A public agency equips vocational colleges with teaching robot arms. It buys by open tender, so every bidder's joint must fit the same published link faces and cable harness. Its own depot repairs the arms with hand tools. It needs a robot joint module: one powered turning axis with its motor, position sensing and drive electronics in one short cylinder.

The joint works indoors at 5 to 40 °C, with its axis in any direction. It runs at full load and full speed for up to a quarter of a lesson. Its rear end lies inside an aluminium link. The harness passes outside the joint, so the centre need not be open. The controller must know the arm's position at switch-on, without a homing move. If power fails or a stop is pressed, the arm may sink slowly but must not fall.

The maker is a precision machining shop that assembles small drives. Diameters bored in one holding run true to 0.012 mm at best, and it can't cut gear teeth.

| Need | Target or limit |
|---|---|
| Volume | 1,000 a year |
| Diameter, length | 80 mm (link bore), 75 mm |
| Mass | 1.2 kg |
| Payload | 6.3 kg at 0.5 m |
| Output torque | 31 N m rated, 68 N m peak |
| Output speed | 192°/s |
| Lost motion | 5 arcmin |
| Supply | 48 V DC, 173 W at rated load |
| Current through the joint's power sockets | 12 A |
| Sinking unpowered, rated load | 15°/s |
| Stop | two 24 V circuits; either removes the torque |
| Fixed link | 80 h7 pilot; 9 × M3 on 74 mm, in 30° steps, every fourth place free |
| Moving link | 60 h7 pilot; 16 × M3 on 54 mm, in 18° steps, every fifth place free |
| Harness, in and out | XT30 power; JST GH, three-way CAN and four-way stop; leads leave rearward within 80 mm |
| Rear enclosure | IP40 |
| Service | greased parts opened without breaking a bonded joint |

## Design

## What the arm asks of the joint

The payload needs 6.3 × 9.81 × 0.5 = 31 N m to hold it level. The 68 N m peak leaves 37 N m for acceleration: over 6.3 × 0.5² = 1.58 kg m² that is 23 rad/s², so full speed (3.35 rad/s) takes 0.14 s, before the link's and rotor's own inertia. With the axis upright, the same payload tips the output with 31 N m. Rated output is 31 × 3.35 = 104 W.

## Fitting 68 N m into 80 mm

| Choice | Taken | Alternative | Why it loses |
|---|---|---|---|
| Torque | strain wave gear, 101:1 | direct drive | at 21 kPa of gap shear and 58 mm gap diameter, 31 N m needs a 280 mm long motor |
| | | two 10:1 planetary stages | a 60 mm ring gear leaves a 6.7 mm sun, with 2 kN on its teeth at peak; two stages add their play |
| Output bearing | one crossed roller bearing | two deep-groove ball rows in the same 17 mm | 8.5 mm apart, they resist tipping with a couple of 3.6 kN forces |
| Output angle | shaft back through the motor | motor encoder alone | at switch-on it can't tell which of 101 motor turns it is in |
| | | sensor at the front | it sits in gear grease, and its leads must cross the gear's flange |
| Power loss | shorted winding | spring brake | magnet, spring and disc must fit into the 8 mm of spare length |

The gear is a bought size 17 hat-type set, which matches the links' hole circles. Its flexspline has 200 teeth and is held; the circular spline has 202 and is the output. The ratio is 202/2 = 101, and motor and output turn the same way.

The crossed rollers run on a 61 mm circle. The tipping moment is equivalent to 2 × 31/0.061 = 1.0 kN, against an estimated static rating of 6.4 kN.

## A motor without its own case

A frameless motor shares the gear's shaft and bearings. The stator is 58 mm across with a 10 mm stack; the rotor is 37.2 mm, with a 0.4 mm gap.

At 70% gear efficiency, 0.45 N m gives 0.45 × 101 × 0.7 = 31.8 N m, and 0.98 N m gives 69.3 N m. On the rotor's 1,170 mm² face that is 21 kPa of shear rated and 45 kPa at peak. The first is ordinary; the second is for short bursts. The torque margin is only 2 to 3%, so a stiff or cold gear uses it up.

The gear pushes its cam along the shaft with about 2 × 68/0.043 × 0.07 × tan 20° = 81 N, either way. A flanged 6803 ball bearing in the rear carrier takes this, between a retainer plate, a shaft shoulder and a snap ring. The front 6803 floats under a wave spring, so heat can't jam the pair.

## Keeping a rigid cam centred

The cam sits directly on the shaft, with no flexible coupling, and may stand 0.02 mm off centre. The housing's gear pilot, stator bore and front bearing seat are therefore cut in one chucking, true to 0.012 mm. The made gear pilots have 0.01 to 0.02 mm mean play. The estimated stack is 0.021 mm, just over the limit, and relies on the floating bearing's play to let the cam settle. That isn't enough for release: the housing's gear pilot must be matched more closely to each flexspline's bore, and the stack summed again. Running torque must confirm this.

## Two angles on one board

A 6 mm return shaft is pressed into the output cap and runs through the motor shaft's 8 mm bore. Two concentric magnet rings lie side by side at the rear, 0.4 mm above two Hall chips on one board. No cable crosses a moving joint.

Grease could follow the same path. A 16 × 22 lip seal closes the housing round the motor shaft, and a 6 × 10 seal closes the gap between the shafts. A lip seal in the output bearing and four O-rings close the front.

## Stopping without a brake

Two isolated 24 V channels each hold one relay in series with the gate drivers' supply. If either opens, the bridge is dead and three further MOSFETs, of a normally-on type, short the winding, with no supply needed. Stop and slow sinking depend on the relays and these three MOSFETs. Their types and their places on the drive board have to be worked out; tall ones use up spare length. The model that follows has neither them nor the longer motor stack, the lead clip and the milled-back tie post of the last list, and all of these hold up its release. The load is slowed, not held.

## Plugs inside the 80 mm

The drive board's rear face stands 5.4 mm above the module's rear face. A power socket with a 9 mm body can't stand upright there without lengthening the joint, so both lie flat and face a bay at the cover's edge. The bay is open to the rear and the rim, so fingers reach the plugs and the leads turn rearward. A post with a 3 mm eye takes a cable tie, but the strap lies on the post's outside and would stand out of the 80 mm. That face must be milled back by 1.5 mm, which leaves 2 mm of post: a 1 mm strap then stays within 39.5 mm of the axis. The signal sockets face rearward through windows with 0.5 mm clearance, each with a dish for the finger on the latch.

The winding's leads run outward round the drive board's rim into sockets on its rear face, so they are plugged in view after the board is screwed down. A silicone pad takes the six bridge MOSFETs' heat into the cover.

## What is made and what is bought

At 1,000 a year, casting dies would save little: every fit would still be machined.

| Piece | Material | Process and what it asks |
|---|---|---|
| Housing, rear cover, output cap | aluminium 6061-T6 | turned, milled, anodised; related fits in one chucking |
| Rear carrier | aluminium 6061-T6 | turned, milled; pilot and bearing seat in one chucking |
| Motor shaft | 42CrMo4 | turned, seal land hardened, fits ground in one holding |
| Return shaft | hardened shaft steel | ground stock; only the ends are cut |
| Magnet ring seats | aluminium 6061-T6 | turned from both sides |
| Bearing retainer, clamp plate | stainless 304 | laser cut from 1.52 mm sheet |
| Four cap spacers | stainless 303 | turned and parted off |
| Two boards | FR4 | etched, reflowed |
| Thermal pad | silicone | die cut |
| Gear set, bearings, motor, seals, magnet rings | various | bought |

## Screws that belong to the links

The links' screws pass through the stack and clamp it. At 3.5 kN a screw, which takes class 12.9, and 0.15 friction, sixteen on the 54 mm circle hold 227 N m. Twelve on the 74 mm circle hold 233 N m; three of those are the module's own.

Alone, those three hold 58 N m. The four cap screws, tightened to 1 kN, hold 16 N m. The joint must never be loaded on a bench without its links or a matching fixture.

## Building and opening it

1. Seal, stator and dowel go into the housing.
2. Rotor, shaft, bearings and carrier are built aside and lowered in on a guide against the magnets' pull.
3. Flexspline and output bearing go on the front, then circular spline and cam.
4. The motor's ring seat goes on the shaft. The cap follows with its return shaft, then the output's ring seat.
5. Boards, plugs and cover close the rear.

For service, the cover, the boards and the return shaft's tail screw come off. With its four screws out, the cap then lifts off with its shaft and opens the gear. Hex keys and a cross-head screwdriver do all this.

## Check against the brief

- **Volume:** the methods suit 1,000 a year, as no piece needs a casting or moulding tool; the shop's hours for each joint have to be worked out.
- **Length:** met, 67 mm of the 75 mm allowed.
- **Diameter:** met by housing and cover; the bought rings' 80 mm is to be measured. At 80 mm with a general tolerance of ±0.3 mm, housing and cover could jam in the link's bore. They are turned to 79.4 ± 0.1 mm, anodising included, which clears the bore even if the cover sits 0.2 mm aside in its screw holes: 79.5 + 2 × 0.2 = 79.9 mm.
- **Mass:** about 1.0 kg by estimate, of which gear set, output bearing and motor are 0.65 kg; to be weighed.
- **Payload, torque:** missed with a gear at 5 °C, which uses up the thin margin; with a warm one 31.8 and 69.3 N m by calculation, to be tested. An ordinary size 17 set at this ratio is listed near 24 N m rated and 54 N m peak, so the order must name a high-torque set, listed near 31 and 70 N m. The link's own weight counts toward the 6.3 kg. The gear's cold efficiency has to be found. As far as it asks, the 10 mm motor stack must grow, with fewer turns to keep the speed at 48 V; each millimetre adds a tenth to torque and current alike and uses one of the 8 spare. The peak is now 7.8 A and the motor plug takes 10 A a phase, so beyond 2 mm the plug must change too.
- **Speed:** needs 32 × 101 = 3,232 rpm; to be tested under load at 48 V.
- **Lost motion:** estimated under 3 arcmin; to be tested.
- **Power:** 104/0.7 = 149 W at the motor shaft leaves 24 W for winding and electronics; to be tested, also at 5 °C, where a gear below 60% would by itself take more than the 173 W. A longer stack can't mend that; a gear or grease with less cold drag must.
- **Duty:** at full load and speed 173 − 104 = 69 W becomes heat. The bare surface, 0.027 m², sheds about 11 W at 40 K rise and 10 W/m²K. The links must carry the rest, 58 W; whether their surface and mass allow it has to be worked out, then tested. In a 40 °C room that rise makes 80 °C metal, which burns a hand: the controller slows the arm, then lowers it, well before, at thermistor readings found in this test for full and for light load, as 45 of the 69 W arise in the gear and not in the winding. If that comes within a quarter of a lesson, the duty is missed, and the housing needs a better heat path into the link.
- **Through current:** sockets are rated 15 A; the board's copper is to be tested.
- **Position at switch-on:** met within one output turn by the absolute output ring; whole turns aren't counted with the power off, so stops must keep the axis within one turn. The joint has none; the buyer must be asked whether the links do. After service the output's zero must be set again.
- **Sinking:** missed until the three normally-on MOSFETs have places on the drive board; with them estimated 10°/s, to be tested. An axis that must stay up needs an outside brake.
- **Stop:** missed until the two series relays have places on the drive board; then to be tested, including a stuck relay.
- **Link faces:** hole circles and 60 mm pilot met; the cap's rim is turned to 59.97 mm so that anodising stays within h7. The fixed pilot is the bearing's bought ring, to be measured. The module's own three screw heads stand 3 mm out of the fixed face; it stays open whether the link's free places have room for them, which only the buyer can say.
- **Harness:** sockets match; missed for the leads' cable tie, which stands out of the 80 mm until its post is milled back. The leads' tight turn is to be tried.
- **IP40:** 0.5 mm gaps; to be tested.
- **Service:** met for the gear and output bearing, no bond is broken; missed for the motor's ball bearings, because adhesive anchors the winding's leads in the carrier. A screwed clip must hold leads and sleeves instead; its room has to be worked out.

design.py (build123d, millimetres) builds the pieces and their assembly, and ends with product, the parts list, where each made piece names the folder of its shop programs. Its other words: bodies: what moves as one, the first standing still; joins: how the copies of a body hold; joints: a tree, each at 0 in the pose drawn; flexible: thin and springy; couples: gears, screws, belts and cables; cables: drawn only; order: each copy with the way it comes from, and how far; show: about six seconds of the product at work; part_of: the larger machine; yearly: how many are made in a year; spec: the ratings, loads, sizes and flows of such a product; drives: what moves each axis; tools: tool points with their payload; unit: two parts of one bought reducer or screw; tolerances: datums, sizes and fits that matter, by piece. Part 1 of 2:

FILE: design.py
"""Robot joint module, 80 mm: frameless motor, 101:1 hat-type strain wave gear, crossed roller bearing, two encoders and a 48 V servo drive."""

import math

from build123d import *


# Names that end in _Z are heights above the rear face; _D are diameters, _T thicknesses, _PCD bolt circles.

# ---- Fits and edges
PILOT_PLAY = 0.03  # H7/g6, which always leaves play
GEAR_PLAY = 0.01  # the five pilots between cam and circular spline, gauged to IT6: the rigid cam may stand 0.02 off centre
COVER_PLAY = 0.1
GLUE_PLAY = 0.04
SHAFT_PRESS = 0.01  # k5 in a bearing's bore
RETURN_PRESS = 0.03  # U7 on h6 shafting, which stays tight in the warm cap; the press bears on the shaft's collar
DOWEL_PLAY = 0.02  # the dowel is bonded with the stator: nothing else keeps it off the boards
COAXIAL = 0.012  # the bearing seats and the stator's bore to their pilots, and the cam's pilot to the journals
DOWEL_SCATTER = 0.05  # the place of its two holes
GAP_SCATTER = 0.05  # either way, on each length that sets the output ring's height
EDGE = 0.2
LEAD = 0.3
LEAD_LONG = 0.5

# ---- Threads: pitch, clearance hole, and the head of ISO 4762 (diameter, height, key)
PITCH = {2: 0.4, 2.5: 0.45, 3: 0.5}
CLEAR = {2: 2.4, 2.5: 2.9, 3: 3.4}
SOCKET_HEAD = {2: (3.8, 2, 1.5), 2.5: (4.5, 2.5, 2), 3: (5.5, 3, 2.5)}
LOW_HEAD = (4.6, 1.5, 2)
PAN_HEAD = (4, 1.6)
SUNK_HEAD = (4.48, 1.1, 1.3)  # ISO 10642 M2: diameter, depth of the socket, key
SHEET_T, SHEET_HOLE = 1.52, 2.3  # the two stainless plates

# ---- The stack, from the rear
BODY_D = 80
SHELL_D, SHELL_BAND = 79.4, 0.1  # housing and cover, anodising included: they clear the link's bore even with the cover 0.2 aside
COVER_Z = 15
WAIST_D, WAIST_R = 68, 3
WAIST_LOW_Z, WAIST_HIGH_Z = 20, 29.5
HOUSING_Z = 37.5
BRIM_T, RING_T, SPLINE_T, CAP_T = 3, 16, 6.5, 3
BRIM_Z = HOUSING_Z + BRIM_T
RING_Z = BRIM_Z + RING_T
INNER_RING_Z = RING_Z + 1
SPLINE_Z = INNER_RING_Z + SPLINE_T
TOP_Z = SPLINE_Z + CAP_T

# ---- Fixed face of the size 17 hat unit: 80 h7, 12 x M3 on 74
FIXED_PCD = 74
FIXED_ANGLES = [30 * k for k in range(12)]
RING_SCREW_ANGLES = [60, 180, 300]
RING_SCREW_L = 25

# ---- Output face of the size 17 hat unit: 60 h7, 16 x M3 in 20 places on 54
OUTPUT_D, OUTPUT_PCD, OUTPUT_BAND = 60, 54, 0.03
CAP_RIM_D = OUTPUT_D - OUTPUT_BAND  # the link's pilot, at the low limit of h7: the anodising grows into the band
OUTPUT_PLACES = [18 * k for k in range(20)]
CAP_SCREW_ANGLES = OUTPUT_PLACES[4::5]
OUTPUT_ANGLES = [a for a in OUTPUT_PLACES if a not in CAP_SCREW_ANGLES]
SLOT_W, CAP_SLOT_DEPTH, SPLINE_SLOT_DEPTH = 6, 2, 3.4
CAP_RECESS_D, CAP_RECESS_DEPTH = 42.5, 0.5
CAP_SCREW_L, CAP_SCREW_HOLE = 12, 3.2
SPACER_D, SPACER_BORE = 4.2, 3.1
OUTPUT_THREAD_DEPTH = 7
CAP_PILOT_D, CAP_PILOT_T = 44, 1.8
CAP_BOSS_D, CAP_BOSS_Z = 13, 57.5

# ---- Crossed roller bearing and its seal
OUTPUT_SEAL = (OUTPUT_D, 68, 4)
OUTER_RING_BORE, INNER_RING_BORE = 62, 47
RING_PILOT_D, RING_PILOT_T = 64, 1.5  # the brim's spigot centres the outer ring
INNER_RING_LOW_Z = BRIM_Z + 0.5
ROLLER_D, ROLLER_L, ROLLERS, ROLLER_PCD, ROLLER_Z = 4, 3.8, 44, 61, 46
LOADING_D, PLUG_PIN_D, PLUG_PIN_L, PLUG_PIN_R = 6.4, 2, 9, 25.5

# ---- Strain wave gear set
FLEX_TEETH, SPLINE_TEETH, PITCH_D = 200, 202, 43
RATIO = SPLINE_TEETH / (SPLINE_TEETH - FLEX_TEETH)
WAVE = PITCH_D / FLEX_TEETH  # the cam stands this far out of round, each way
FLEX_BORE, FLEX_WALL, DIAPHRAGM_T, DIAPHRAGM_Z = 41.7, 0.26, 0.35, 39.6
BRIM_BORE = 62
TEETH_LOW_Z, TEETH_HIGH_Z = 53, 61.5
SPLINE_LOW_Z = 54
CAM_D, CAM_LOW_Z, CAM_RECESS_D, CAM_HUB_D = 30, 55, 20, 24
CAM_WEB_T, CAM_PILOT_T = 2.5, 1.5
CAM_PCD, CAM_ANGLES, CAM_SCREW_L = 12, [0, 90, 180, 270], 6
BALL_D, BALLS, RACE_T = 4, 23, 1.1

# ---- O-rings (bore, cord), each squeezed by a quarter
BRIM_ORING, SPLINE_ORING, CAP_ORING = (66, 1), (INNER_RING_BORE, 1), (CAP_PILOT_D, 1)
GROOVE_W, GLAND_W, GROOVE_DEPTH = 1.6, 1.35, 0.75
GROOVE_D = sum(BRIM_ORING)

# ---- Frameless motor
STATOR_D, STATOR_BORE, STACK_T, STACK_Z, END_TURN_T, SLOTS = 58, 38, 10, 23.5, 2.5, 18
STACK_TOP_Z = STACK_Z + STACK_T
YOKE_T, TOOTH_W, SHOE_T, COIL_W = 2, 3.2, 1, 6.4
AIR_GAP, ROTOR_BORE, MAGNET_T, POLES = 0.4, 30, 1.8, 16
ROTOR_D = STATOR_BORE - 2 * AIR_GAP
CLAMP_D, CLAMP_BORE = 34, 19.8
CLAMP_PCD, CLAMP_ANGLES, CLAMP_SCREW_L = 24.6, [45, 135, 225, 315], 5

# ---- Ball bearings and lip seals (bore, outside, width)
MOTOR_BEARING = (17, 26, 5)
INPUT_SEAL, INNER_SEAL = (16, 22, 3), (6, 10, 2)
REAR_BEARING_Z, FRONT_BEARING_Z, INPUT_SEAL_Z, INNER_SEAL_Z = 17, 38, 44.6, 21
FRONT_BEARING_TOP_Z = FRONT_BEARING_Z + MOTOR_BEARING[2]
# The rear bearing locates the rotor against the cam's thrust, 81 N either way at peak torque; the front one floats under 32 N of preload.
BEARING_FLANGE_D, BEARING_FLANGE_T, FLANGE_SEAT_D = 28, 1, 28.2  # F6803
SPRING_D, SPRING_BORE, SPRING_T, SPRING_ROOM, SPRING_FREE = 25.6, 22.2, 0.4, 1.2, 1.7
SNAP_GROOVE_D, SNAP_GROOVE_W, SNAP_D, SNAP_T = 16.4, 1.3, 19.9, 1.2  # SW 17; the 0.7 land behind its groove bears 2 MPa
RETAINER_PCD, RETAINER_ANGLES, RETAINER_R, RETAINER_BORE, RETAINER_SCREW_L = 33, [0, 90, 180, 270], 3.5, 23, 5

# ---- Motor shaft and return shaft
SHAFT_LOW_Z, SHAFT_TOP_Z, SHAFT_BORE = 15, 52, 8
SHOULDER_D, SHAFT_FLANGE_D, SHAFT_FLANGE_T, SEAL_LAND_Z = 19.5, 33, 1, 43.8
SHAFT_THREAD_DEPTH = 4.5
# The return shaft hangs from the cap alone, at 500 N/mm: no second bearing bends it. Its end face is the stop for the output's ring seat.
RETURN_D, RETURN_SEAT_D, COLLAR_D = INNER_SEAL[0], 4, 5.6
RETURN_LOW_Z, COLLAR_Z, RETURN_TOP_Z = 14.2, 17.7, 64.5
CONE_LOW_Z, CONE_HIGH_Z = 19.2, 20.5  # it opens the inner seal's lip
FLAT_Y, FLAT_PLAY = 2.3, 0.05  # a flat on the collar, and a lug of the seat beside it, clock the output's ring

# ---- Inside of the housing
SPIGOT_D, SPIGOT_Z = 77, 13
RECESS_D, RECESS_Z = 67, 19
WINDING_ROOM_D, WALL_LOW_Z, WALL_TOP_Z = 56, 36.5, 39
CLAMP_ROOM_D = 31
BOSS_FOOT_D, BOSS_FOOT_Z, BOSS_D, BOSS_NECK_Z, BOSS_TOP_Z, BOSS_BORE = 36, 41, 31, 43.5, 49.8, 18

# ---- Rear carrier
CARRIER_D, CARRIER_Z, CARRIER_TOP_Z = 66.6, 17, 20.5
CARRIER_BOSS_D, CARRIER_BOSS_Z = 30, REAR_BEARING_Z + MOTOR_BEARING[2]
CARRIER_PCD, CARRIER_ANGLES, CARRIER_SCREW_L, CARRIER_THREAD_DEPTH = 62.4, [30 + 60 * k for k in range(6)], 6, 5
DOWEL_D, DOWEL_L, DOWEL_ANGLE, DOWEL_DEPTH, DOWEL_HOLE = 2, 6, 0, 4, 2.1
LEAD_WINDOW_R, LEAD_WINDOW_W = 24.5, 6.4
PHASE_WINDOW, THERMISTOR_WINDOW = (270, 16), (180, 8)  # angle, length
BUSH_WALL, BUSH_PROUD = 0.5, 0.3

# ---- Encoders: two-track rings with 1.5 poles (bore, outside)
MOTOR_RING, OUTPUT_RING, MAGNET_RING_T = (20, 34), (7, 18.5), 1.2
MOTOR_READ_R, OUTPUT_READ_R, READ_GAP = 13.5, 5.9, 0.4
SENSOR_W, SENSOR_T = 5, 0.9
SENSOR_ANGLES = (180, 270)  # both chips turn their pin 1 end outward, to the master tracks
SEAT_LIP_T, MOTOR_WEB_T, OUTPUT_WEB_T = 0.9, 1.3, 0.8
MOTOR_SEAT_D, MOTOR_SEAT_BORE, MOTOR_SEAT_SPIGOT_L = 36, 7.4, 3
SEAT_PCD, SEAT_ANGLES, SEAT_SCREW_L = 13.2, [90, 200, 340], 5  # uneven, so the motor's seat goes on one way only
OUTPUT_HUB_D, OUTPUT_HUB_Z, LUG_Z = 6.6, COLLAR_Z - EDGE, CONE_LOW_Z - LEAD
TAIL_HEAD_ROOM_D, TAIL_SCREW_Z, TAIL_SCREW_L = 4.2, 13, 5

# ---- Boards, on brass standoffs under the carrier
POST_AF, POST_STUD_L, POST_THREAD_DEPTH, BOARD_HOLE, BOARD_SCREW_L, BOARD_R = 3.5, 3, 4.5, 2.2, 5, 1
POST_ANGLES = [30, 150, 210, 330]
ENCODER_POST_PCD, ENCODER_POST_L = 42, 7
DRIVE_POST_PCD, DRIVE_POST_L = 53, 10
ENCODER_D, ENCODER_T, ENCODER_EAR_D, ENCODER_TAB_L, ENCODER_TAB_W = 38, 1, 5.6, 27, 16
DRIVE_D, DRIVE_T, DRIVE_NOTCH_D = 73, 1.6, 9
DRIVE_FLAT = 33  # the leads pass three flats of the rim
ENCODER_TOP_Z, DRIVE_TOP_Z = CARRIER_Z - ENCODER_POST_L, CARRIER_Z - DRIVE_POST_L
ENCODER_Z, DRIVE_Z = ENCODER_TOP_Z - ENCODER_T, DRIVE_TOP_Z - DRIVE_T
MAGNET_RING_Z = ENCODER_TOP_Z + SENSOR_T + READ_GAP
SEAT_Z = MAGNET_RING_Z + MAGNET_RING_T

# ---- Power stage, under the drive board
PHASE_X, FET_Y, FET_SPREAD, FET_W, FET_T = [-10, 0, 10], -7.5, 2.3, 3.3, 1
FET_PLACES = [(x + side * FET_SPREAD, FET_Y) for x in PHASE_X for side in (-1, 1)]
PAD_L, PAD_W, PAD_R, PAD_T, PAD_SQUEEZE = 30, 4, 1, 2, 0.5

# ---- Sockets for the robot's cables
# The power plugs lie in a bay at the cover's far edge: fingers reach both their flanks, and their leads turn rearward inside the 80.
BAY_Y, BAY_Z, BAY_WALL_T, ROOF_T = 22, DRIVE_Z + 0.3, 1.2, 1.5
TIE_POST_W, TIE_POST_T, TIE_HOLE = 7, 3.5, 3  # a cable tie through this eye takes the leads' pull; the post's outside must still be milled back by 1.5 for the strap
XT30_W, XT30_T, XT30_NOSE_L, XT30_PIN_D, XT30_HOLE, XT30_EAR_HOLE = 10, 5.2, 6, 1.6, 1.9, 1
XT30_PINS, XT30_EARS = [-2.5, 2.5], [-5.5, 5.5]
# The x of each socket; then, back from the bay's wall, its body, its ears and its legs. The chain's socket is female, so no live pin is bare.
POWER_SOCKET, CHAIN_SOCKET = (-11, 9, 3.1, 13.1), (11, 6, 3, 8)
GH_W, GH_H, BUS_SOCKET_L, STOP_SOCKET_L = 4.25, 4.05, 7, 8.25
SIGNAL_X, SIGNAL_Y = 28.5, 11
BUS_PLACES, STOP_PLACES = ([(x, -SIGNAL_Y), (x, SIGNAL_Y)] for x in (SIGNAL_X, -SIGNAL_X))

# ---- Sockets and leads inside
# Each lead runs outward, away from the turning ring seat, round the drive board's rim and into a socket on its rear face.
# So it is plugged in view, with the board screwed down; its turn rolls outward for the plug's stroke.
MOTOR_SOCKET, ENCODER_SOCKET, THERMISTOR_SOCKET = (16, 2, 7.6), (10, 2.9, 4.25), (4, 2.9, 4.25)  # width, thickness, depth
MOTOR_MOUTH_R, SH_MOUTH_R = 27.5, 26
MOTOR_PLUG_L, SH_PLUG_L, PLUG_GRIP = 1.5, 2.5, 0.04
RIBBON_ANGLE = 0
RIBBON = ["+5V", "GND", "SCK", "GND", "MOSI", "MISO", "CS_MOTOR", "CS_OUTPUT"]
PHASE_LEAD_D, PHASE_PITCH, WIRE_D, WIRE_PITCH = 1.1, 2, 0.6, 1
LEAD_TURN_R, LEAD_RUN_Z = 32, 12  # where the turn begins, and the height at which the winding's leads run out to it

# ---- Inside of the rear cover
FLOOR_T, POCKET_D, POCKET_R, LOBE_D = 2, 75, 2.5, 7
LEDGE_Z, COVER_RIM_Z = SPIGOT_Z, COVER_Z - 0.1  # the screws clamp through the lobes; the spigot closes the seam behind the rim
COVER_PCD, COVER_ANGLES, COVER_SCREW_L = 72, [45, 135, 225, 315], 10
COVER_BORE_D, COVER_BORE_DEPTH, COVER_THREAD_DEPTH = 5, 7, 4.8
ROOF_Z, ROOM_Y = BAY_Z + ROOF_T, BAY_Y - BAY_WALL_T
PEDESTAL_Z = DRIVE_Z - FET_T - PAD_T + PAD_SQUEEZE
WINDOW_PLAY, WINDOW_R = 0.5, 1.2  # each socket fills its window
DISH_X, DISH_L, DISH_W, DISH_DEPTH = 25, 14, 12, 1.2  # room for the fingertip that presses a JST GH plug's latch
PIN_RELIEF_L, PIN_RELIEF_W, PIN_RELIEF_Z = 10, 8, 1

# ---- Turned outlines, from the rear to the front: (diameter, height) or (diameter, height, chamfer)
HOUSING_OUTSIDE = [
    (SPIGOT_D - COVER_PLAY, SPIGOT_Z, LEAD), (SPIGOT_D - COVER_PLAY, COVER_Z),
    (SHELL_D, COVER_Z, EDGE), (SHELL_D, HOUSING_Z, LEAD_LONG),
    (BRIM_BORE - GEAR_PLAY, HOUSING_Z), (BRIM_BORE - GEAR_PLAY, WALL_TOP_Z, LEAD),
    (BOSS_FOOT_D, WALL_TOP_Z), (BOSS_FOOT_D, BOSS_FOOT_Z), (BOSS_D, BOSS_NECK_Z), (BOSS_D, BOSS_TOP_Z, LEAD_LONG)]
HOUSING_BORE = [
    (RECESS_D, SPIGOT_Z, LEAD), (RECESS_D, RECESS_Z),
    (STATOR_D, RECESS_Z, LEAD), (STATOR_D, STACK_TOP_Z),
    (WINDING_ROOM_D, STACK_TOP_Z), (WINDING_ROOM_D, WALL_LOW_Z),
    (CLAMP_ROOM_D, WALL_LOW_Z), (CLAMP_ROOM_D, FRONT_BEARING_Z),
    (MOTOR_BEARING[1], FRONT_BEARING_Z, LEAD_LONG), (MOTOR_BEARING[1], FRONT_BEARING_TOP_Z + SPRING_ROOM),
    (INPUT_SEAL[1], FRONT_BEARING_TOP_Z + SPRING_ROOM, LEAD), (INPUT_SEAL[1], INPUT_SEAL_Z + INPUT_SEAL[2]),
    (BOSS_BORE, INPUT_SEAL_Z + INPUT_SEAL[2]), (BOSS_BORE, BOSS_TOP_Z)]

COVER_OUTSIDE = [(SHELL_D, 0, LEAD_LONG), (SHELL_D, COVER_RIM_Z, EDGE)]
COVER_BORE = [
    (0, 0), (0, ROOF_Z), (COVER_PCD - LOBE_D - 1, ROOF_Z), (COVER_PCD - LOBE_D - 1, LEDGE_Z),
    (SPIGOT_D, LEDGE_Z), (SPIGOT_D, COVER_RIM_Z, LEAD)]

CAP_OUTSIDE = [
    (CAP_BOSS_D, CAP_BOSS_Z, LEAD), (CAP_BOSS_D, SPLINE_Z - CAP_PILOT_T),
    (CAP_PILOT_D - PILOT_PLAY, SPLINE_Z - CAP_PILOT_T, LEAD), (CAP_PILOT_D - PILOT_PLAY, SPLINE_Z),
    (CAP_RIM_D, SPLINE_Z, EDGE), (CAP_RIM_D, TOP_Z, LEAD)]
CAP_BORE = [(RETURN_D - RETURN_PRESS, CAP_BOSS_Z, LEAD), (RETURN_D - RETURN_PRESS, RETURN_TOP_Z), (0, RETURN_TOP_Z), (0, TOP_Z)]

CARRIER_OUTSIDE = [
    (CARRIER_D, CARRIER_Z, EDGE), (CARRIER_D, RECESS_Z, LEAD),
    (STATOR_D - GEAR_PLAY, RECESS_Z), (STATOR_D - GEAR_PLAY, CARRIER_TOP_Z, LEAD),
    (CARRIER_BOSS_D, CARRIER_TOP_Z), (CARRIER_BOSS_D, CARRIER_BOSS_Z, LEAD)]
CARRIER_BORE = [
    (FLANGE_SEAT_D, CARRIER_Z, EDGE), (FLANGE_SEAT_D, CARRIER_Z + BEARING_FLANGE_T),
    (MOTOR_BEARING[1], CARRIER_Z + BEARING_FLANGE_T, LEAD), (MOTOR_BEARING[1], CARRIER_BOSS_Z, EDGE)]

JOURNAL_D = MOTOR_BEARING[0] + SHAFT_PRESS
SHAFT_OUTSIDE = [
    (JOURNAL_D, SHAFT_LOW_Z, LEAD), (JOURNAL_D, REAR_BEARING_Z + MOTOR_BEARING[2]),
    (SHOULDER_D, REAR_BEARING_Z + MOTOR_BEARING[2]), (SHOULDER_D, STACK_Z - SHAFT_FLANGE_T),
    (SHAFT_FLANGE_D, STACK_Z - SHAFT_FLANGE_T, EDGE), (SHAFT_FLANGE_D, STACK_Z),
    (ROTOR_BORE - GLUE_PLAY, STACK_Z), (ROTOR_BORE - GLUE_PLAY, STACK_TOP_Z, LEAD),
    (SHOULDER_D, STACK_TOP_Z), (SHOULDER_D, FRONT_BEARING_Z, EDGE),
    (JOURNAL_D, FRONT_BEARING_Z), (JOURNAL_D, SEAL_LAND_Z, LEAD),
    (INPUT_SEAL[0] - GEAR_PLAY, SEAL_LAND_Z), (INPUT_SEAL[0] - GEAR_PLAY, SHAFT_TOP_Z, LEAD)]
SHAFT_INSIDE = [
    (INNER_SEAL[1], SHAFT_LOW_Z, LEAD), (INNER_SEAL[1], INNER_SEAL_Z + INNER_SEAL[2]),
    (SHAFT_BORE, INNER_SEAL_Z + INNER_SEAL[2]), (SHAFT_BORE, SHAFT_TOP_Z)]

RETURN_OUTSIDE = [
    (RETURN_SEAT_D - PILOT_PLAY, RETURN_LOW_Z, LEAD), (RETURN_SEAT_D - PILOT_PLAY, COLLAR_Z),
    (COLLAR_D, COLLAR_Z, EDGE), (COLLAR_D, CONE_LOW_Z), (RETURN_D, CONE_HIGH_Z), (RETURN_D, RETURN_TOP_Z, LEAD_LONG)]
RETURN_AXIS = [(0, RETURN_LOW_Z), (0, RETURN_TOP_Z)]

MOTOR_WEB_Z = SHAFT_LOW_Z - MOTOR_WEB_T
MOTOR_SEAT_OUTSIDE = [
    (MOTOR_SEAT_D, SEAT_Z - SEAT_LIP_T, EDGE), (MOTOR_SEAT_D, SHAFT_LOW_Z, EDGE),
    (INNER_SEAL[1] - PILOT_PLAY, SHAFT_LOW_Z), (INNER_SEAL[1] - PILOT_PLAY, SHAFT_LOW_Z + MOTOR_SEAT_SPIGOT_L, LEAD)]
MOTOR_SEAT_INSIDE = [
    (MOTOR_RING[1] + GLUE_PLAY, SEAT_Z - SEAT_LIP_T, EDGE), (MOTOR_RING[1] + GLUE_PLAY, SEAT_Z),
    (MOTOR_RING[0], SEAT_Z), (MOTOR_RING[0], MOTOR_WEB_Z),
    (MOTOR_SEAT_BORE, MOTOR_WEB_Z, LEAD), (MOTOR_SEAT_BORE, SHAFT_LOW_Z + MOTOR_SEAT_SPIGOT_L)]

OUTPUT_SEAT_OUTSIDE = [
    (OUTPUT_RING[0] - GLUE_PLAY, SEAT_Z - SEAT_LIP_T, EDGE), (OUTPUT_RING[0] - GLUE_PLAY, SEAT_Z),
    (OUTPUT_RING[1], SEAT_Z), (OUTPUT_RING[1], SEAT_Z + OUTPUT_WEB_T, EDGE),
    (OUTPUT_HUB_D, SEAT_Z + OUTPUT_WEB_T), (OUTPUT_HUB_D, LUG_Z, EDGE)]
OUTPUT_SEAT_INSIDE = [
    (TAIL_HEAD_ROOM_D, SEAT_Z - SEAT_LIP_T), (TAIL_HEAD_ROOM_D, TAIL_SCREW_Z), (CLEAR[2], TAIL_SCREW_Z), (CLEAR[2], RETURN_LOW_Z),
    (RETURN_SEAT_D, RETURN_LOW_Z), (RETURN_SEAT_D, OUTPUT_HUB_Z - LEAD), (RETURN_SEAT_D + 2 * LEAD, OUTPUT_HUB_Z), (RETURN_SEAT_D + 2 * LEAD, LUG_Z)]

SPACER_OUTSIDE = [(SPACER_D, 0), (SPACER_D, SPLINE_SLOT_DEPTH)]
SPACER_INSIDE = [(SPACER_BORE, 0), (SPACER_BORE, SPLINE_SLOT_DEPTH)]

ON_BASE = (Align.CENTER, Align.CENTER, Align.MIN)
HANGING = (Align.CENTER, Align.CENTER, Align.MAX)


def polar(radius, angle):
    return radius * math.cos(math.radians(angle)), radius * math.sin(math.radians(angle))


def bolt_circle(pcd, angles):
    return [polar(pcd / 2, angle) for angle in angles]


def holes_at(points, z, up=False):
    """Places for holes that start at height z and go down, or up."""
    return Locations([Location((x, y, z), (180 * up, 0, 0)) for x, y in points])


def chamfered(outside, bore):
    """The closed half section as (radius, height) corners, with its chamfers cut."""
    corners = [(Vector(c[0] / 2, c[1]), c[2] if len(c) > 2 else 0) for c in [*outside, *bore[::-1]]]
    points = []
    for k, (corner, size) in enumerate(corners):
        neighbours = corners[k - 1][0], corners[(k + 1) % len(corners)][0]
        points += [corner + (other - corner).normalized() * size for other in neighbours] if size else [corner]
    return [(p.X, p.Y) for p in points]


def half_section(outside, bore, datum=0):
    """The sketch of a turned piece whose origin lies at the height datum."""
    with BuildSketch(Plane.XZ) as sketch:
        with BuildLine():
            Polyline([(r, z - datum) for r, z in chamfered(outside, bore)], close=True)
        make_face()
    return sketch.sketch


def ring_section(bore, outside, low, high, edge=0):
    return half_section([(outside, low, edge), (outside, high, edge)], [(bore, low, edge), (bore, high, edge)])


def open_slots(radius, angles, z):
    """Slots that run out to the rim from a round end at that radius."""
    with BuildSketch(Plane.XY.offset(z)) as sketch:
        with Locations([Rot(0, 0, angle) * Pos(radius + SLOT_W, 0) for angle in angles]):
            SlotCenterToCenter(2 * SLOT_W, SLOT_W)
    return sketch.sketch


# ======== Pieces that are made


def make_housing():
    """Origin: the seam to the rear cover."""
    z = -COVER_Z
    with BuildPart() as housing:
        revolve(half_section(HOUSING_OUTSIDE, HOUSING_BORE, COVER_Z), Axis.Z)
        with BuildSketch(Plane.XZ) as waist:
            low, high, rim = z + WAIST_LOW_Z, z + WAIST_HIGH_Z, SHELL_D / 2
            Polygon((rim, low - EDGE), (rim, high + EDGE), (rim - EDGE, high), (WAIST_D / 2, high), (WAIST_D / 2, low), (rim - EDGE, low), align=None)
            fillet(waist.vertices().group_by(Axis.X)[0], WAIST_R)
        revolve(axis=Axis.Z, mode=Mode.SUBTRACT)
        revolve(ring_section(GROOVE_D - GROOVE_W, GROOVE_D + GROOVE_W, z + HOUSING_Z - GROOVE_DEPTH, z + HOUSING_Z), Axis.Z, mode=Mode.SUBTRACT)
        with holes_at(bolt_circle(FIXED_PCD, FIXED_ANGLES), z + HOUSING_Z):
            Cylinder(3 / 2, HOUSING_Z - WAIST_HIGH_Z + 1, align=HANGING, mode=Mode.SUBTRACT)
        with holes_at(bolt_circle(COVER_PCD, COVER_ANGLES), z + SPIGOT_Z, up=True):
            Hole(2.5 / 2, COVER_THREAD_DEPTH)
        with holes_at(bolt_circle(CARRIER_PCD, CARRIER_ANGLES), z + RECESS_Z, up=True):
            Hole(2 / 2, CARRIER_THREAD_DEPTH)
        with holes_at(bolt_circle(CARRIER_PCD, [DOWEL_ANGLE]), z + RECESS_Z, up=True):
            Hole((DOWEL_D + DOWEL_PLAY) / 2, DOWEL_DEPTH)
    return housing.part


def cover_pocket():
    """The room between the screws' lobes, down to the bay's roof."""
    with BuildSketch() as pocket:
        Circle(POCKET_D / 2)
        with Locations(bolt_circle(COVER_PCD, COVER_ANGLES)):
            Circle(LOBE_D / 2, mode=Mode.SUBTRACT)
        fillet([v for v in pocket.vertices() if abs(math.hypot(v.X, v.Y) - POCKET_D / 2) < 0.01 and abs(v.Y) > 1], POCKET_R)
    return pocket.sketch


def board_room():
    """The room for the drive board's parts, down to the floor; it ends at the bay's wall."""
    with BuildSketch() as room:
        add(cover_pocket())
        with Locations((0, ROOM_Y)):
            Rectangle(BODY_D, BODY_D, align=(Align.CENTER, Align.MIN), mode=Mode.SUBTRACT)
        fillet(room.vertices().group_by(Axis.Y)[-1], POCKET_R)
    return room.sketch


def pad_outline():
    with BuildSketch() as outline:
        with Locations((0, FET_Y)):
            RectangleRounded(PAD_L, PAD_W, PAD_R)
    return outline.sketch


def pin_reliefs():
    with BuildSketch() as reliefs:
        with Locations([(x, BAY_Y - legs + 1) for x, _, _, legs in (POWER_SOCKET, CHAIN_SOCKET)]):
            RectangleRounded(PIN_RELIEF_L, PIN_RELIEF_W, POCKET_R)
    return reliefs.sketch


def plug_bay():
    """It is open to the rear face and the rim; a post of the rim stays between the plugs."""
    with BuildSketch() as bay:
        with Locations((0, BAY_Y)):
            Rectangle(1.2 * BODY_D, BODY_D / 2, align=(Align.CENTER, Align.MIN))
        with Locations((0, SHELL_D / 2 - TIE_POST_T)):
            Rectangle(TIE_POST_W, BODY_D / 2, align=(Align.CENTER, Align.MIN), mode=Mode.SUBTRACT)
    return bay.sketch


def power_windows():
    """They take the XT30 sockets, through floor, wall and roof; over the chain socket's nose a tongue of the drive board closes the roof."""
    with BuildSketch() as windows:
        for (x, body, _, _), nose in ((POWER_SOCKET, 0), (CHAIN_SOCKET, XT30_NOSE_L)):
            with Locations((x, BAY_Y + (nose - body) / 2)):
                RectangleRounded(XT30_W + 2 * WINDOW_PLAY, body + nose + 2 * WINDOW_PLAY, WINDOW_R)
    return windows.sketch


def signal_windows():
    """They take the JST GH sockets."""
    with BuildSketch() as windows:
        for places, length in ((BUS_PLACES, BUS_SOCKET_L), (STOP_PLACES, STOP_SOCKET_L)):
            with Locations(places):
                RectangleRounded(GH_W + 2 * WINDOW_PLAY, length + 2 * WINDOW_PLAY, WINDOW_R)
    return windows.sketch


def finger_dishes():
    """They sink the rear face to the sockets' mouths, and reach inward, where the latches lie."""
    with BuildSketch() as dishes:
        with GridLocations(2 * DISH_X, 2 * SIGNAL_Y, 2, 2):
            RectangleRounded(DISH_L, DISH_W, POCKET_R)
    return dishes.sketch


def make_rear_cover():
    """Origin: the rear face."""
    with BuildPart() as cover:
        revolve(half_section(COVER_OUTSIDE, COVER_BORE), Axis.Z)
        extrude(Pos(0, 0, ROOF_Z) * cover_pocket(), LEDGE_Z - ROOF_Z, dir=(0, 0, 1), mode=Mode.SUBTRACT)
        extrude(Pos(0, 0, FLOOR_T) * board_room(), ROOF_Z - FLOOR_T, dir=(0, 0, 1), mode=Mode.SUBTRACT)
        extrude(pad_outline(), PEDESTAL_Z)
        extrude(Pos(0, 0, PIN_RELIEF_Z) * pin_reliefs(), FLOOR_T, mode=Mode.SUBTRACT)
        extrude(plug_bay(), BAY_Z, mode=Mode.SUBTRACT)
        extrude(power_windows(), ROOF_Z, mode=Mode.SUBTRACT)
        extrude(finger_dishes(), DISH_DEPTH, mode=Mode.SUBTRACT)
        extrude(signal_windows(), FLOOR_T, mode=Mode.SUBTRACT)
        with Locations(Location((0, SHELL_D / 2, BAY_Z / 2), (-90, 0, 0))):
            Hole(TIE_HOLE / 2, TIE_POST_T + 1)
        with holes_at(bolt_circle(COVER_PCD, COVER_ANGLES), 0, up=True):
            CounterBoreHole(CLEAR[2.5] / 2, COVER_BORE_D / 2, COVER_BORE_DEPTH)
    return cover.part


def make_output_cap():
    """Origin: the face that lies on the circular spline."""
    with BuildPart() as cap:
        revolve(half_section(CAP_OUTSIDE, CAP_BORE, SPLINE_Z), Axis.Z)
        with Locations((0, 0, CAP_T)):
            Hole(CAP_RECESS_D / 2, CAP_RECESS_DEPTH)
        extrude(open_slots(OUTPUT_PCD / 2, CAP_SCREW_ANGLES, CAP_T), -CAP_SLOT_DEPTH, mode=Mode.SUBTRACT)
        with holes_at(bolt_circle(OUTPUT_PCD, OUTPUT_ANGLES), CAP_T):
            Hole(CLEAR[3] / 2)
        with holes_at(bolt_circle(OUTPUT_PCD, CAP_SCREW_ANGLES), CAP_T):
            Hole(CAP_SCREW_HOLE / 2)
    return cap.part


def lead_windows():
    """The motor's leads pass here, and their plugs before them."""
    with BuildSketch() as windows:
        for angle, length in (PHASE_WINDOW, THERMISTOR_WINDOW):
            with Locations(Rot(0, 0, angle) * Pos(LEAD_WINDOW_R, 0)):
                SlotOverall(length, LEAD_WINDOW_W, rotation=90)
    return windows.sketch


def make_rear_carrier():
    """Origin: the face that carries the standoffs."""
    with BuildPart() as carrier:
        revolve(half_section(CARRIER_OUTSIDE, CARRIER_BORE, CARRIER_Z), Axis.Z)
        extrude(lead_windows(), CARRIER_TOP_Z - CARRIER_Z, mode=Mode.SUBTRACT)
        with Locations(bolt_circle(CARRIER_PCD, CARRIER_ANGLES)):
            Hole(CLEAR[2] / 2)
        with Locations(bolt_circle(CARRIER_PCD, [DOWEL_ANGLE])):
            Hole(DOWEL_HOLE / 2)
        with Locations(bolt_circle(ENCODER_POST_PCD, POST_ANGLES) + bolt_circle(DRIVE_POST_PCD, POST_ANGLES)):
            Hole(2 / 2)
        with Locations(bolt_circle(RETAINER_PCD, RETAINER_ANGLES)):
            Hole(2 / 2)
    return carrier.part


def make_bearing_retainer():
    """Origin: the rear face, in which the screw heads are sunk."""
    with BuildPart() as plate:
        with BuildSketch():
            side = RETAINER_PCD / math.sqrt(2) + 2 * RETAINER_R
            RectangleRounded(side, side, RETAINER_R, rotation=45)
            Circle(RETAINER_BORE / 2, mode=Mode.SUBTRACT)
        extrude(amount=SHEET_T)
        with holes_at(bolt_circle(RETAINER_PCD, RETAINER_ANGLES), 0, up=True):
            CounterSinkHole(SHEET_HOLE / 2, SUNK_HEAD[0] / 2, counter_sink_angle=90)
    return plate.part


def make_cap_spacer():
    with BuildPart() as spacer:
        revolve(half_section(SPACER_OUTSIDE, SPACER_INSIDE), Axis.Z)
    return spacer.part


def make_motor_shaft():
    """Origin: the rear end."""
    z = -SHAFT_LOW_Z
    with BuildPart() as shaft:
        revolve(half_section(SHAFT_OUTSIDE, SHAFT_INSIDE, SHAFT_LOW_Z), Axis.Z)
        revolve(ring_section(SNAP_GROOVE_D, SHOULDER_D, z + REAR_BEARING_Z - SNAP_GROOVE_W, z + REAR_BEARING_Z), Axis.Z, mode=Mode.SUBTRACT)
        with holes_at(bolt_circle(CLAMP_PCD, CLAMP_ANGLES), z + STACK_TOP_Z):
            Hole(2 / 2, SHAFT_THREAD_DEPTH)
        with holes_at(bolt_circle(CAM_PCD, CAM_ANGLES), z + SHAFT_TOP_Z):
            Hole(2 / 2, SHAFT_THREAD_DEPTH)
        with holes_at(bolt_circle(SEAT_PCD, SEAT_ANGLES), 0, up=True):
            Hole(2 / 2, SHAFT_THREAD_DEPTH)
    return shaft.part


def make_clamp_plate():
    with BuildPart() as plate:
        with BuildSketch():
            Circle(CLAMP_D / 2)
            Circle(CLAMP_BORE / 2, mode=Mode.SUBTRACT)
            with Locations(bolt_circle(CLAMP_PCD, CLAMP_ANGLES)):
                Circle(SHEET_HOLE / 2, mode=Mode.SUBTRACT)
        extrude(amount=SHEET_T)
    return plate.part


def make_return_shaft():
    """Origin: the rear end, on which the ring seat stops."""
    with BuildPart() as shaft:
        revolve(half_section(RETURN_OUTSIDE, RETURN_AXIS, RETURN_LOW_Z), Axis.Z)
        with Locations((0, FLAT_Y, 0)):
            Box(RETURN_D, RETURN_D, CONE_LOW_Z - RETURN_LOW_Z, align=(Align.CENTER, Align.MIN, Align.MIN), mode=Mode.SUBTRACT)
        with holes_at([(0, 0)], 0, up=True):
            Hole(2 / 2, SHAFT_THREAD_DEPTH)
    return shaft.part


def make_motor_ring_seat():
    """Origin: the face that takes the magnet ring."""
    with BuildPart() as seat:
        revolve(half_section(MOTOR_SEAT_OUTSIDE, MOTOR_SEAT_INSIDE, SEAT_Z), Axis.Z)
        with holes_at(bolt_circle(SEAT_PCD, SEAT_ANGLES), MOTOR_WEB_Z - SEAT_Z, up=True):
            CounterSinkHole(CLEAR[2] / 2, SUNK_HEAD[0] / 2, MOTOR_WEB_T, counter_sink_angle=90)
    return seat.part


def make_output_ring_seat():
    """Origin: the face that takes the magnet ring. The hub's end is cut away but for the lug."""
    with BuildPart() as seat:
        revolve(half_section(OUTPUT_SEAT_OUTSIDE, OUTPUT_SEAT_INSIDE, SEAT_Z), Axis.Z)
        with Locations((0, FLAT_Y + FLAT_PLAY, OUTPUT_HUB_Z - SEAT_Z)):
            Box(2 * OUTPUT_HUB_D, OUTPUT_HUB_D, LUG_Z - OUTPUT_HUB_Z, align=(Align.CENTER, Align.MAX, Align.MIN), mode=Mode.SUBTRACT)
    return seat.part


def make_thermal_pad():
    with BuildPart() as pad:
        extrude(Pos(0, -FET_Y) * pad_outline(), PAD_T)
    return pad.part


def corners(outline):
    """The vertices at which an outline has a kink."""
    def way(edge, vertex):
        return edge.tangent_at(int((edge @ 1 - Vector(vertex)).length < 1e-4))

    def kinked(vertex):
        first, second = (way(edge, vertex) for edge in outline.edges() if edge.distance_to(vertex) < 1e-4)
        return abs(first.dot(second)) < 0.999

    return [vertex for vertex in outline.vertices() if kinked(vertex)]


def make_encoder_board():
    with BuildPart() as board:
        with BuildSketch() as outline:
            with Locations([Rot(0, 0, angle) * Pos(ENCODER_POST_PCD / 4, 0) for angle in POST_ANGLES]):
                SlotCenterToCenter(ENCODER_POST_PCD / 2, ENCODER_EAR_D)
            Circle(ENCODER_D / 2)
            Rectangle(ENCODER_TAB_L, ENCODER_TAB_W, align=(Align.MIN, Align.CENTER))
            fillet(corners(outline.sketch), BOARD_R)
        extrude(amount=ENCODER_T)
        with Locations(bolt_circle(ENCODER_POST_PCD, POST_ANGLES)):
            Hole(BOARD_HOLE / 2)
    return board.part


def make_drive_board():
    with BuildPart() as board:
        with BuildSketch() as outline:
            Circle(DRIVE_D / 2)
            with Locations((0, -DRIVE_FLAT)):
                Rectangle(2 * DRIVE_FLAT, DRIVE_FLAT + ROOM_Y - WINDOW_PLAY, align=(Align.CENTER, Align.MIN), mode=Mode.INTERSECT)
            with Locations(bolt_circle(COVER_PCD, COVER_ANGLES)):
                Circle(DRIVE_NOTCH_D / 2, mode=Mode.SUBTRACT)
            with Locations((CHAIN_SOCKET[0], 0)):
                Rectangle(XT30_W, BAY_Y + XT30_NOSE_L, align=(Align.CENTER, Align.MIN))
            fillet(corners(outline.sketch), BOARD_R)
        extrude(amount=DRIVE_T)
        with Locations(bolt_circle(DRIVE_POST_PCD, POST_ANGLES)):
            Hole(BOARD_HOLE / 2)
        for x, _, ears, legs in (POWER_SOCKET, CHAIN_SOCKET):
            with Locations([(x + pin, BAY_Y - legs) for pin in XT30_PINS]):
                Hole(XT30_HOLE / 2)
            with Locations([(x + ear, BAY_Y - ears) for ear in XT30_EARS]):
                Hole(XT30_EAR_HOLE / 2)
    return board.part


# ======== The gear set and the output bearing, bought as a matched set with ground pilots


def make_flexspline():
    """Brim with its spigot, diaphragm, sleeve and tooth band."""
    wall_d, diaphragm_top = FLEX_BORE + 2 * FLEX_WALL, DIAPHRAGM_Z + DIAPHRAGM_T
    spigot_d, spigot_z = RING_PILOT_D - GEAR_PLAY, BRIM_Z + RING_PILOT_T
    outside = [(BODY_D, HOUSING_Z, EDGE), (BODY_D, BRIM_Z, EDGE), (spigot_d, BRIM_Z), (spigot_d, spigot_z, LEAD), (BRIM_BORE, spigot_z),
               (BRIM_BORE, diaphragm_top), (wall_d, diaphragm_top, 0.4),
               (wall_d, TEETH_LOW_Z - 1), (PITCH_D, TEETH_LOW_Z), (PITCH_D, TEETH_HIGH_Z, EDGE)]
    bore = [(BRIM_BORE, HOUSING_Z, LEAD), (BRIM_BORE, DIAPHRAGM_Z), (FLEX_BORE, DIAPHRAGM_Z, 0.6), (FLEX_BORE, TEETH_HIGH_Z)]
    with BuildPart() as flexspline:
        revolve(half_section(outside, bore, HOUSING_Z), Axis.Z)
        with Locations(bolt_circle(FIXED_PCD, FIXED_ANGLES)):
            Hole(CLEAR[3] / 2)
    return flexspline.part


def make_circular_spline():
    gland_d, gland_z, pilot_z = CAP_PILOT_D + 2 * GLAND_W, SPLINE_Z - GROOVE_DEPTH, SPLINE_Z - CAP_PILOT_T - EDGE
    spigot_d, teeth_d = INNER_RING_BORE - GEAR_PLAY, PITCH_D + 0.1
    outside = [(spigot_d, SPLINE_LOW_Z, LEAD), (spigot_d, INNER_RING_Z), (OUTPUT_D, INNER_RING_Z, EDGE), (OUTPUT_D, SPLINE_Z, EDGE)]
    bore = [(teeth_d, SPLINE_LOW_Z, LEAD), (teeth_d, pilot_z), (CAP_PILOT_D, pilot_z), (CAP_PILOT_D, gland_z), (gland_d, gland_z), (gland_d, SPLINE_Z)]
    with BuildPart() as spline:
        revolve(half_section(outside, bore, INNER_RING_Z), Axis.Z)
        extrude(open_slots(OUTPUT_PCD / 2, CAP_SCREW_ANGLES, SPLINE_T), -SPLINE_SLOT_DEPTH, mode=Mode.SUBTRACT)
        with Locations(bolt_circle(OUTPUT_PCD, OUTPUT_PLACES)):
            Hole(CLEAR[3] / 2)
    return spline.part


def oval_ring(bore, outside, z):
    """A ring of these mean diameters, bent to the cam's ellipse."""
    with BuildSketch(Plane.XY.offset(z)) as ring:
        Ellipse(outside / 2 + WAVE, outside / 2 - WAVE)
        Ellipse(bore / 2 + WAVE, bore / 2 - WAVE, mode=Mode.SUBTRACT)
    return ring.sketch


def make_wave_cam():
    """Origin: the face that lies on the motor shaft's end."""
    z = -SHAFT_TOP_Z
    with BuildPart() as cam:
        with BuildSketch(Plane.XY.offset(z + CAM_LOW_Z)):
            Ellipse(CAM_D / 2 + WAVE, CAM_D / 2 - WAVE)
        extrude(amount=TEETH_HIGH_Z - CAM_LOW_Z)
        revolve(half_section([(CAM_HUB_D, -CAM_PILOT_T, LEAD), (CAM_HUB_D, z + CAM_LOW_Z)],
                             [(INPUT_SEAL[0], -CAM_PILOT_T, LEAD), (INPUT_SEAL[0], 0), (SHAFT_BORE, 0), (SHAFT_BORE, z + CAM_LOW_Z)]), Axis.Z)
        with Locations((0, 0, CAM_WEB_T)):
            Cylinder(CAM_RECESS_D / 2, TEETH_HIGH_Z - SHAFT_TOP_Z, align=ON_BASE, mode=Mode.SUBTRACT)
        with Locations(bolt_circle(CAM_PCD, CAM_ANGLES)):
            Hole(CLEAR[2] / 2)
    return cam.part


def make_flexible_bearing():
    """Two thin races, the balls and their cage. Origin: its middle."""
    outside, width = FLEX_BORE - 2 * WAVE - PILOT_PLAY, TEETH_HIGH_Z - CAM_LOW_Z
    middle = (CAM_D + outside) / 2
    with BuildPart() as bearing:
        extrude(oval_ring(CAM_D, CAM_D + 2 * RACE_T, 0), width / 2, both=True)
        extrude(oval_ring(outside - 2 * RACE_T, outside, 0), width / 2, both=True)
        extrude(oval_ring(middle - 2, middle + 2, -width / 2), width / 2 - 1)
        turns = [360 * (k + 0.5) / BALLS for k in range(BALLS)]
        with Locations([(polar(middle / 2 + WAVE, a)[0], polar(middle / 2 - WAVE, a)[1]) for a in turns]):
            Sphere(BALL_D / 2)
    return bearing.part


def raceway(datum):
    """The two 90 degree grooves between the rings."""
    with BuildSketch(Plane.XZ) as grooves:
        with Locations((ROLLER_PCD / 2, ROLLER_Z - datum)):
            Rectangle(ROLLER_D + 0.02, ROLLER_D + 0.02, rotation=45)
    return grooves.sketch


def make_bearing_outer_ring():
    seal_z, recess_z = RING_Z - EDGE - OUTPUT_SEAL[2], BRIM_Z + RING_PILOT_T + EDGE
    outside = [(BODY_D, BRIM_Z, LEAD), (BODY_D, RING_Z, LEAD_LONG)]
    bore = [(RING_PILOT_D, BRIM_Z, LEAD), (RING_PILOT_D, recess_z), (OUTER_RING_BORE, recess_z),
            (OUTER_RING_BORE, seal_z), (OUTPUT_SEAL[1], seal_z), (OUTPUT_SEAL[1], RING_Z, LEAD)]
    with BuildPart() as ring:
        revolve(half_section(outside, bore, BRIM_Z), Axis.Z)
        revolve(raceway(BRIM_Z), Axis.Z, mode=Mode.SUBTRACT)
        revolve(ring_section(GROOVE_D - GROOVE_W, GROOVE_D + GROOVE_W, 0, GROOVE_DEPTH), Axis.Z, mode=Mode.SUBTRACT)
        with Locations(bolt_circle(FIXED_PCD, FIXED_ANGLES)):
            Hole(CLEAR[3] / 2)
    return ring.part


def inner_ring(mode):
    """The rollers go in through a radial hole. Its plug is pinned in and ground with the ring, so both have one section."""
    with BuildPart() as ring:
        revolve(ring_section(INNER_RING_BORE, OUTPUT_D, INNER_RING_LOW_Z - BRIM_Z, INNER_RING_Z - BRIM_Z, LEAD), Axis.Z)
        revolve(raceway(BRIM_Z), Axis.Z, mode=Mode.SUBTRACT)
        with Locations((0, 0, INNER_RING_Z - BRIM_Z)):
            Hole(INNER_RING_BORE / 2 + GLAND_W, GROOVE_DEPTH)
        with holes_at(bolt_circle(OUTPUT_PCD, OUTPUT_PLACES), INNER_RING_Z - BRIM_Z):
            Hole(3 / 2, OUTPUT_THREAD_DEPTH)
        with holes_at([(0, PLUG_PIN_R)], INNER_RING_LOW_Z - BRIM_Z, up=True):
            Hole(PLUG_PIN_D / 2, PLUG_PIN_L)
        with Locations((0, 0, ROLLER_Z - BRIM_Z)):
            Cylinder(LOADING_D / 2, OUTPUT_D, rotation=(-90, 0, 0), align=ON_BASE, mode=mode)
    return ring.part


def make_bearing_inner_ring():
    return inner_ring(Mode.SUBTRACT)


def make_loading_plug():
    return inner_ring(Mode.INTERSECT)


def make_roller_set():
    with BuildPart() as rollers:
        revolve(ring_section(ROLLER_PCD - 0.8, ROLLER_PCD + 0.8, -1, 1), Axis.Z)
        with Locations([Rot(0, 0, 360 * (k + 0.5) / ROLLERS) * Pos(ROLLER_PCD / 2, 0) * Rot(0, 45 if k % 2 else -45, 0) for k in range(ROLLERS)]):
            Cylinder(ROLLER_D / 2, ROLLER_L)
    return rollers.part


# ======== Motor, bearings, seals and other bought parts


def make_stator():
    with BuildPart() as stator:
        with BuildSketch():
            Circle(STATOR_BORE / 2 + SHOE_T)
            with PolarLocations(STATOR_BORE / 2, SLOTS, 180 / SLOTS):
                Rectangle(4 * SHOE_T, 1.5, mode=Mode.SUBTRACT)
            with PolarLocations(STATOR_BORE / 2, SLOTS):
                Rectangle((STATOR_D - STATOR_BORE - YOKE_T) / 2, TOOTH_W, align=(Align.MIN, Align.CENTER))
            Circle(STATOR_BORE / 2, mode=Mode.SUBTRACT)
        extrude(amount=STACK_T)
        revolve(ring_section(STATOR_D - 2 * YOKE_T, STATOR_D - GLUE_PLAY, 0, STACK_T, LEAD), Axis.Z)
    return stator.part


def make_winding():
    """One coil on each tooth, and the ring that links them at the rear; the thermistor lies inside it"""
    inner, outer = STATOR_BORE / 2 + SHOE_T + 0.1, STATOR_D / 2 - YOKE_T - 0.3
    with BuildPart() as winding:
        with BuildSketch([Plane.YZ.rotated((0, 0, 360 * k / SLOTS)).offset(inner) for k in range(SLOTS)]):
            with Locations((0, STACK_T / 2)):
                RectangleRounded(COIL_W, STACK_T + 2 * END_TURN_T - 0.6, 2)
                Rectangle(TOOTH_W, STACK_T, mode=Mode.SUBTRACT)
        extrude(amount=outer - inner)
        revolve(ring_section(2 * inner + 4, 2 * outer + 1.4, -END_TURN_T, 1 - END_TURN_T), Axis.Z)
    return winding.part


def make_rotor():
    with BuildPart() as rotor:
        with BuildSketch():
            Circle(ROTOR_D / 2)
            with PolarLocations(ROTOR_D / 2, POLES):
                Rectangle(2 * MAGNET_T, 1, mode=Mode.SUBTRACT)
        extrude(amount=STACK_T)
        Hole(ROTOR_BORE / 2)
        chamfer([e for e in rotor.edges().filter_by(GeomType.CIRCLE) if abs(e.radius - ROTOR_BORE / 2) < 0.01], LEAD)
    return rotor.part

def bearing_ring(size, outer, flanged=False):
    bore, outside, width = size
    height, middle = (outside - bore) / 2, (outside + bore) / 2
    inner_land, outer_land, ball_d = bore + 0.64 * height, outside - 0.64 * height, 0.56 * height
    with BuildPart() as ring:
        if outer:
            revolve(half_section([(outside, 0, LEAD), (outside, width, LEAD)], [(outer_land, 0), (outer_land, width)]), Axis.Z)
            if flanged:
                revolve(ring_section(outer_land, BEARING_FLANGE_D, 0, BEARING_FLANGE_T), Axis.Z)
            for low in (0.1, width - 0.4):
                revolve(ring_section(inner_land + 0.1, outer_land, low, low + 0.3), Axis.Z)
            with Locations((0, 0, width / 2)), PolarLocations(middle / 2, int(0.6 * math.pi * middle / ball_d)):
                Sphere(ball_d / 2)
        else:
            revolve(half_section([(inner_land, 0), (inner_land, width)], [(bore, 0, EDGE), (bore, width, EDGE)]), Axis.Z)
            with Locations((0, 0, width / 2)):
                Torus(middle / 2, ball_d / 2 + 0.01, mode=Mode.SUBTRACT)
    return ring.part


def make_front_bearing_inner():
    return bearing_ring(MOTOR_BEARING, outer=False)


def make_front_bearing_outer():
    return bearing_ring(MOTOR_BEARING, outer=True)


def make_rear_bearing_inner():
    return bearing_ring(MOTOR_BEARING, outer=False)


def make_rear_bearing_outer():
    return bearing_ring(MOTOR_BEARING, outer=True, flanged=True)


def lip_seal(size):
    """Its back lies on z = 0; the lip points up, toward the grease, and is drawn 0.1 into its shaft."""
    bore, outside, width = size
    wall = (outside - bore) / 4  # on the diameter
    with BuildPart() as seal:
        revolve(half_section(
            [(outside, 0, EDGE), (outside, width), (outside - wall, width), (outside - wall, 0.25 * width),
             (bore + 1.6 * wall, 0.25 * width), (bore + 1.2 * wall, 0.9 * width)],
            [(bore + 0.4 * wall, 0), (bore - 0.2, 0.7 * width), (bore + 0.3 * wall, 0.9 * width)]), Axis.Z)
    return seal.part


def make_output_seal():
    return lip_seal(OUTPUT_SEAL)


def make_input_seal():
    return lip_seal(INPUT_SEAL)


def make_inner_seal():
    return lip_seal(INNER_SEAL)


def o_ring(bore, cord):
    with BuildPart() as ring:
        Torus((bore + cord) / 2, cord / 2)
    return ring.part


def make_brim_o_ring():
    return o_ring(*BRIM_ORING)


def make_spline_o_ring():
    return o_ring(*SPLINE_ORING)


def make_cap_o_ring():
    return o_ring(*CAP_ORING)


def lead_bush(length):
    """Slit sleeving that lines a window of the carrier and stands over both its edges. The slit is left off"""
    with BuildPart() as bush:
        with BuildSketch():
            SlotOverall(length, LEAD_WINDOW_W, rotation=90)
            SlotOverall(length - 2 * BUSH_WALL, LEAD_WINDOW_W - 2 * BUSH_WALL, rotation=90, mode=Mode.SUBTRACT)
        extrude(amount=CARRIER_TOP_Z - CARRIER_Z + 2 * BUSH_PROUD)
    return bush.part


def make_phase_bush():
    return lead_bush(PHASE_WINDOW[1])


def make_thermistor_bush():
    return lead_bush(THERMISTOR_WINDOW[1])


def make_wave_spring():
    """Three waves, at their free height: they reach into both seats by the preload."""
    rise = (SPRING_FREE - SPRING_T) / 2
    rims = [Edge.make_spline([(*polar(d / 2, a), rise * (1 - math.cos(math.radians(3 * a)))) for a in range(0, 360, 10)], periodic=True)
            for d in (SPRING_BORE, SPRING_D)]
    with BuildPart() as spring:
        extrude(Face.make_surface_from_curves(*rims), SPRING_T, dir=(0, 0, 1))
    return spring.part


def make_snap_ring():
    with BuildPart() as ring:
        revolve(ring_section(SNAP_GROOVE_D, SNAP_D, 0, SNAP_T), Axis.Z, 345)
    return ring.part


def magnet_ring(bore, outside):
    with BuildPart() as ring:
        revolve(ring_section(bore, outside, 0, MAGNET_RING_T, EDGE), Axis.Z)
    return ring.part


def make_motor_magnet_ring():
    return magnet_ring(*MOTOR_RING)


def make_output_magnet_ring():
    return magnet_ring(*OUTPUT_RING)


def straight_pin(diameter, length):
    with BuildPart() as pin:
        Cylinder(diameter / 2, length, align=ON_BASE)
        chamfer(pin.edges().filter_by(GeomType.CIRCLE), EDGE)
    return pin.part


def make_dowel():
    return straight_pin(DOWEL_D, DOWEL_L)


def make_plug_pin():
    return straight_pin(PLUG_PIN_D, PLUG_PIN_L)


def socket_screw(size, length, head=None):
    head_d, head_t, key = head or SOCKET_HEAD[size]
    with BuildPart() as screw:
        revolve(half_section([(size, -length, 0.12 * size), (size, 0), (head_d, 0), (head_d, head_t, 0.1 * head_t)], [(0, -length), (0, head_t)]), Axis.Z)
        with BuildSketch(Plane.XY.offset(head_t)):
            RegularPolygon(key / 2, 6, major_radius=False)
        extrude(amount=-0.55 * head_t, mode=Mode.SUBTRACT)
    return screw.part


def make_ring_screw():
    return socket_screw(3, RING_SCREW_L)


def make_cap_screw():
    return socket_screw(3, CAP_SCREW_L, LOW_HEAD)


def make_cover_screw():
    return socket_screw(2.5, COVER_SCREW_L)


def make_carrier_screw():
    return socket_screw(2, CARRIER_SCREW_L)


def make_cam_screw():
    return socket_screw(2, CAM_SCREW_L)


def make_clamp_screw():
    return socket_screw(2, CLAMP_SCREW_L)


def make_tail_screw():
    return socket_screw(2, TAIL_SCREW_L)


def sunk_screw(length):
    head_d, socket_depth, key = SUNK_HEAD
    with BuildPart() as screw:
        revolve(half_section([(2, -length, 0.2), (2, (2 - head_d) / 2), (head_d, 0)], [(0, -length), (0, 0)]), Axis.Z)
        with BuildSketch():
            RegularPolygon(key / 2, 6, major_radius=False)
        extrude(amount=-socket_depth, mode=Mode.SUBTRACT)
    return screw.part


def make_retainer_screw():
    return sunk_screw(RETAINER_SCREW_L)


def make_seat_screw():
    return sunk_screw(SEAT_SCREW_L)


def make_board_screw():
    head_d, head_t = PAN_HEAD
    with BuildPart() as screw:
        revolve(half_section([(2, -BOARD_SCREW_L, 0.24), (2, 0), (head_d, 0), (head_d, head_t, head_t / 2)], [(0, -BOARD_SCREW_L), (0, head_t)]), Axis.Z)
        with BuildSketch(Plane.XY.offset(head_t)):
            Rectangle(2, 0.5)
            Rectangle(0.5, 2)
        extrude(amount=-1, mode=Mode.SUBTRACT)
    return screw.part


def standoff(length):
    """The stud points up from z = 0, the body hangs below."""
    with BuildPart() as post:
        with BuildSketch():
            RegularPolygon(POST_AF / 2, 6, major_radius=False)
        extrude(amount=-length)
        Cylinder(2 / 2, POST_STUD_L, align=ON_BASE)
        with holes_at([(0, 0)], -length, up=True):
            Hole(2 / 2, POST_THREAD_DEPTH)
    return post.part


def make_encoder_standoff():
    return standoff(ENCODER_POST_L)


def make_drive_standoff():
    return standoff(DRIVE_POST_L)


def chip(width, height):
    with BuildPart() as package:
        Box(width, width, height, align=ON_BASE)
    return package.part


def make_mosfet():
    return chip(FET_W, FET_T)


def make_encoder_chip():
    return chip(SENSOR_W, SENSOR_T)
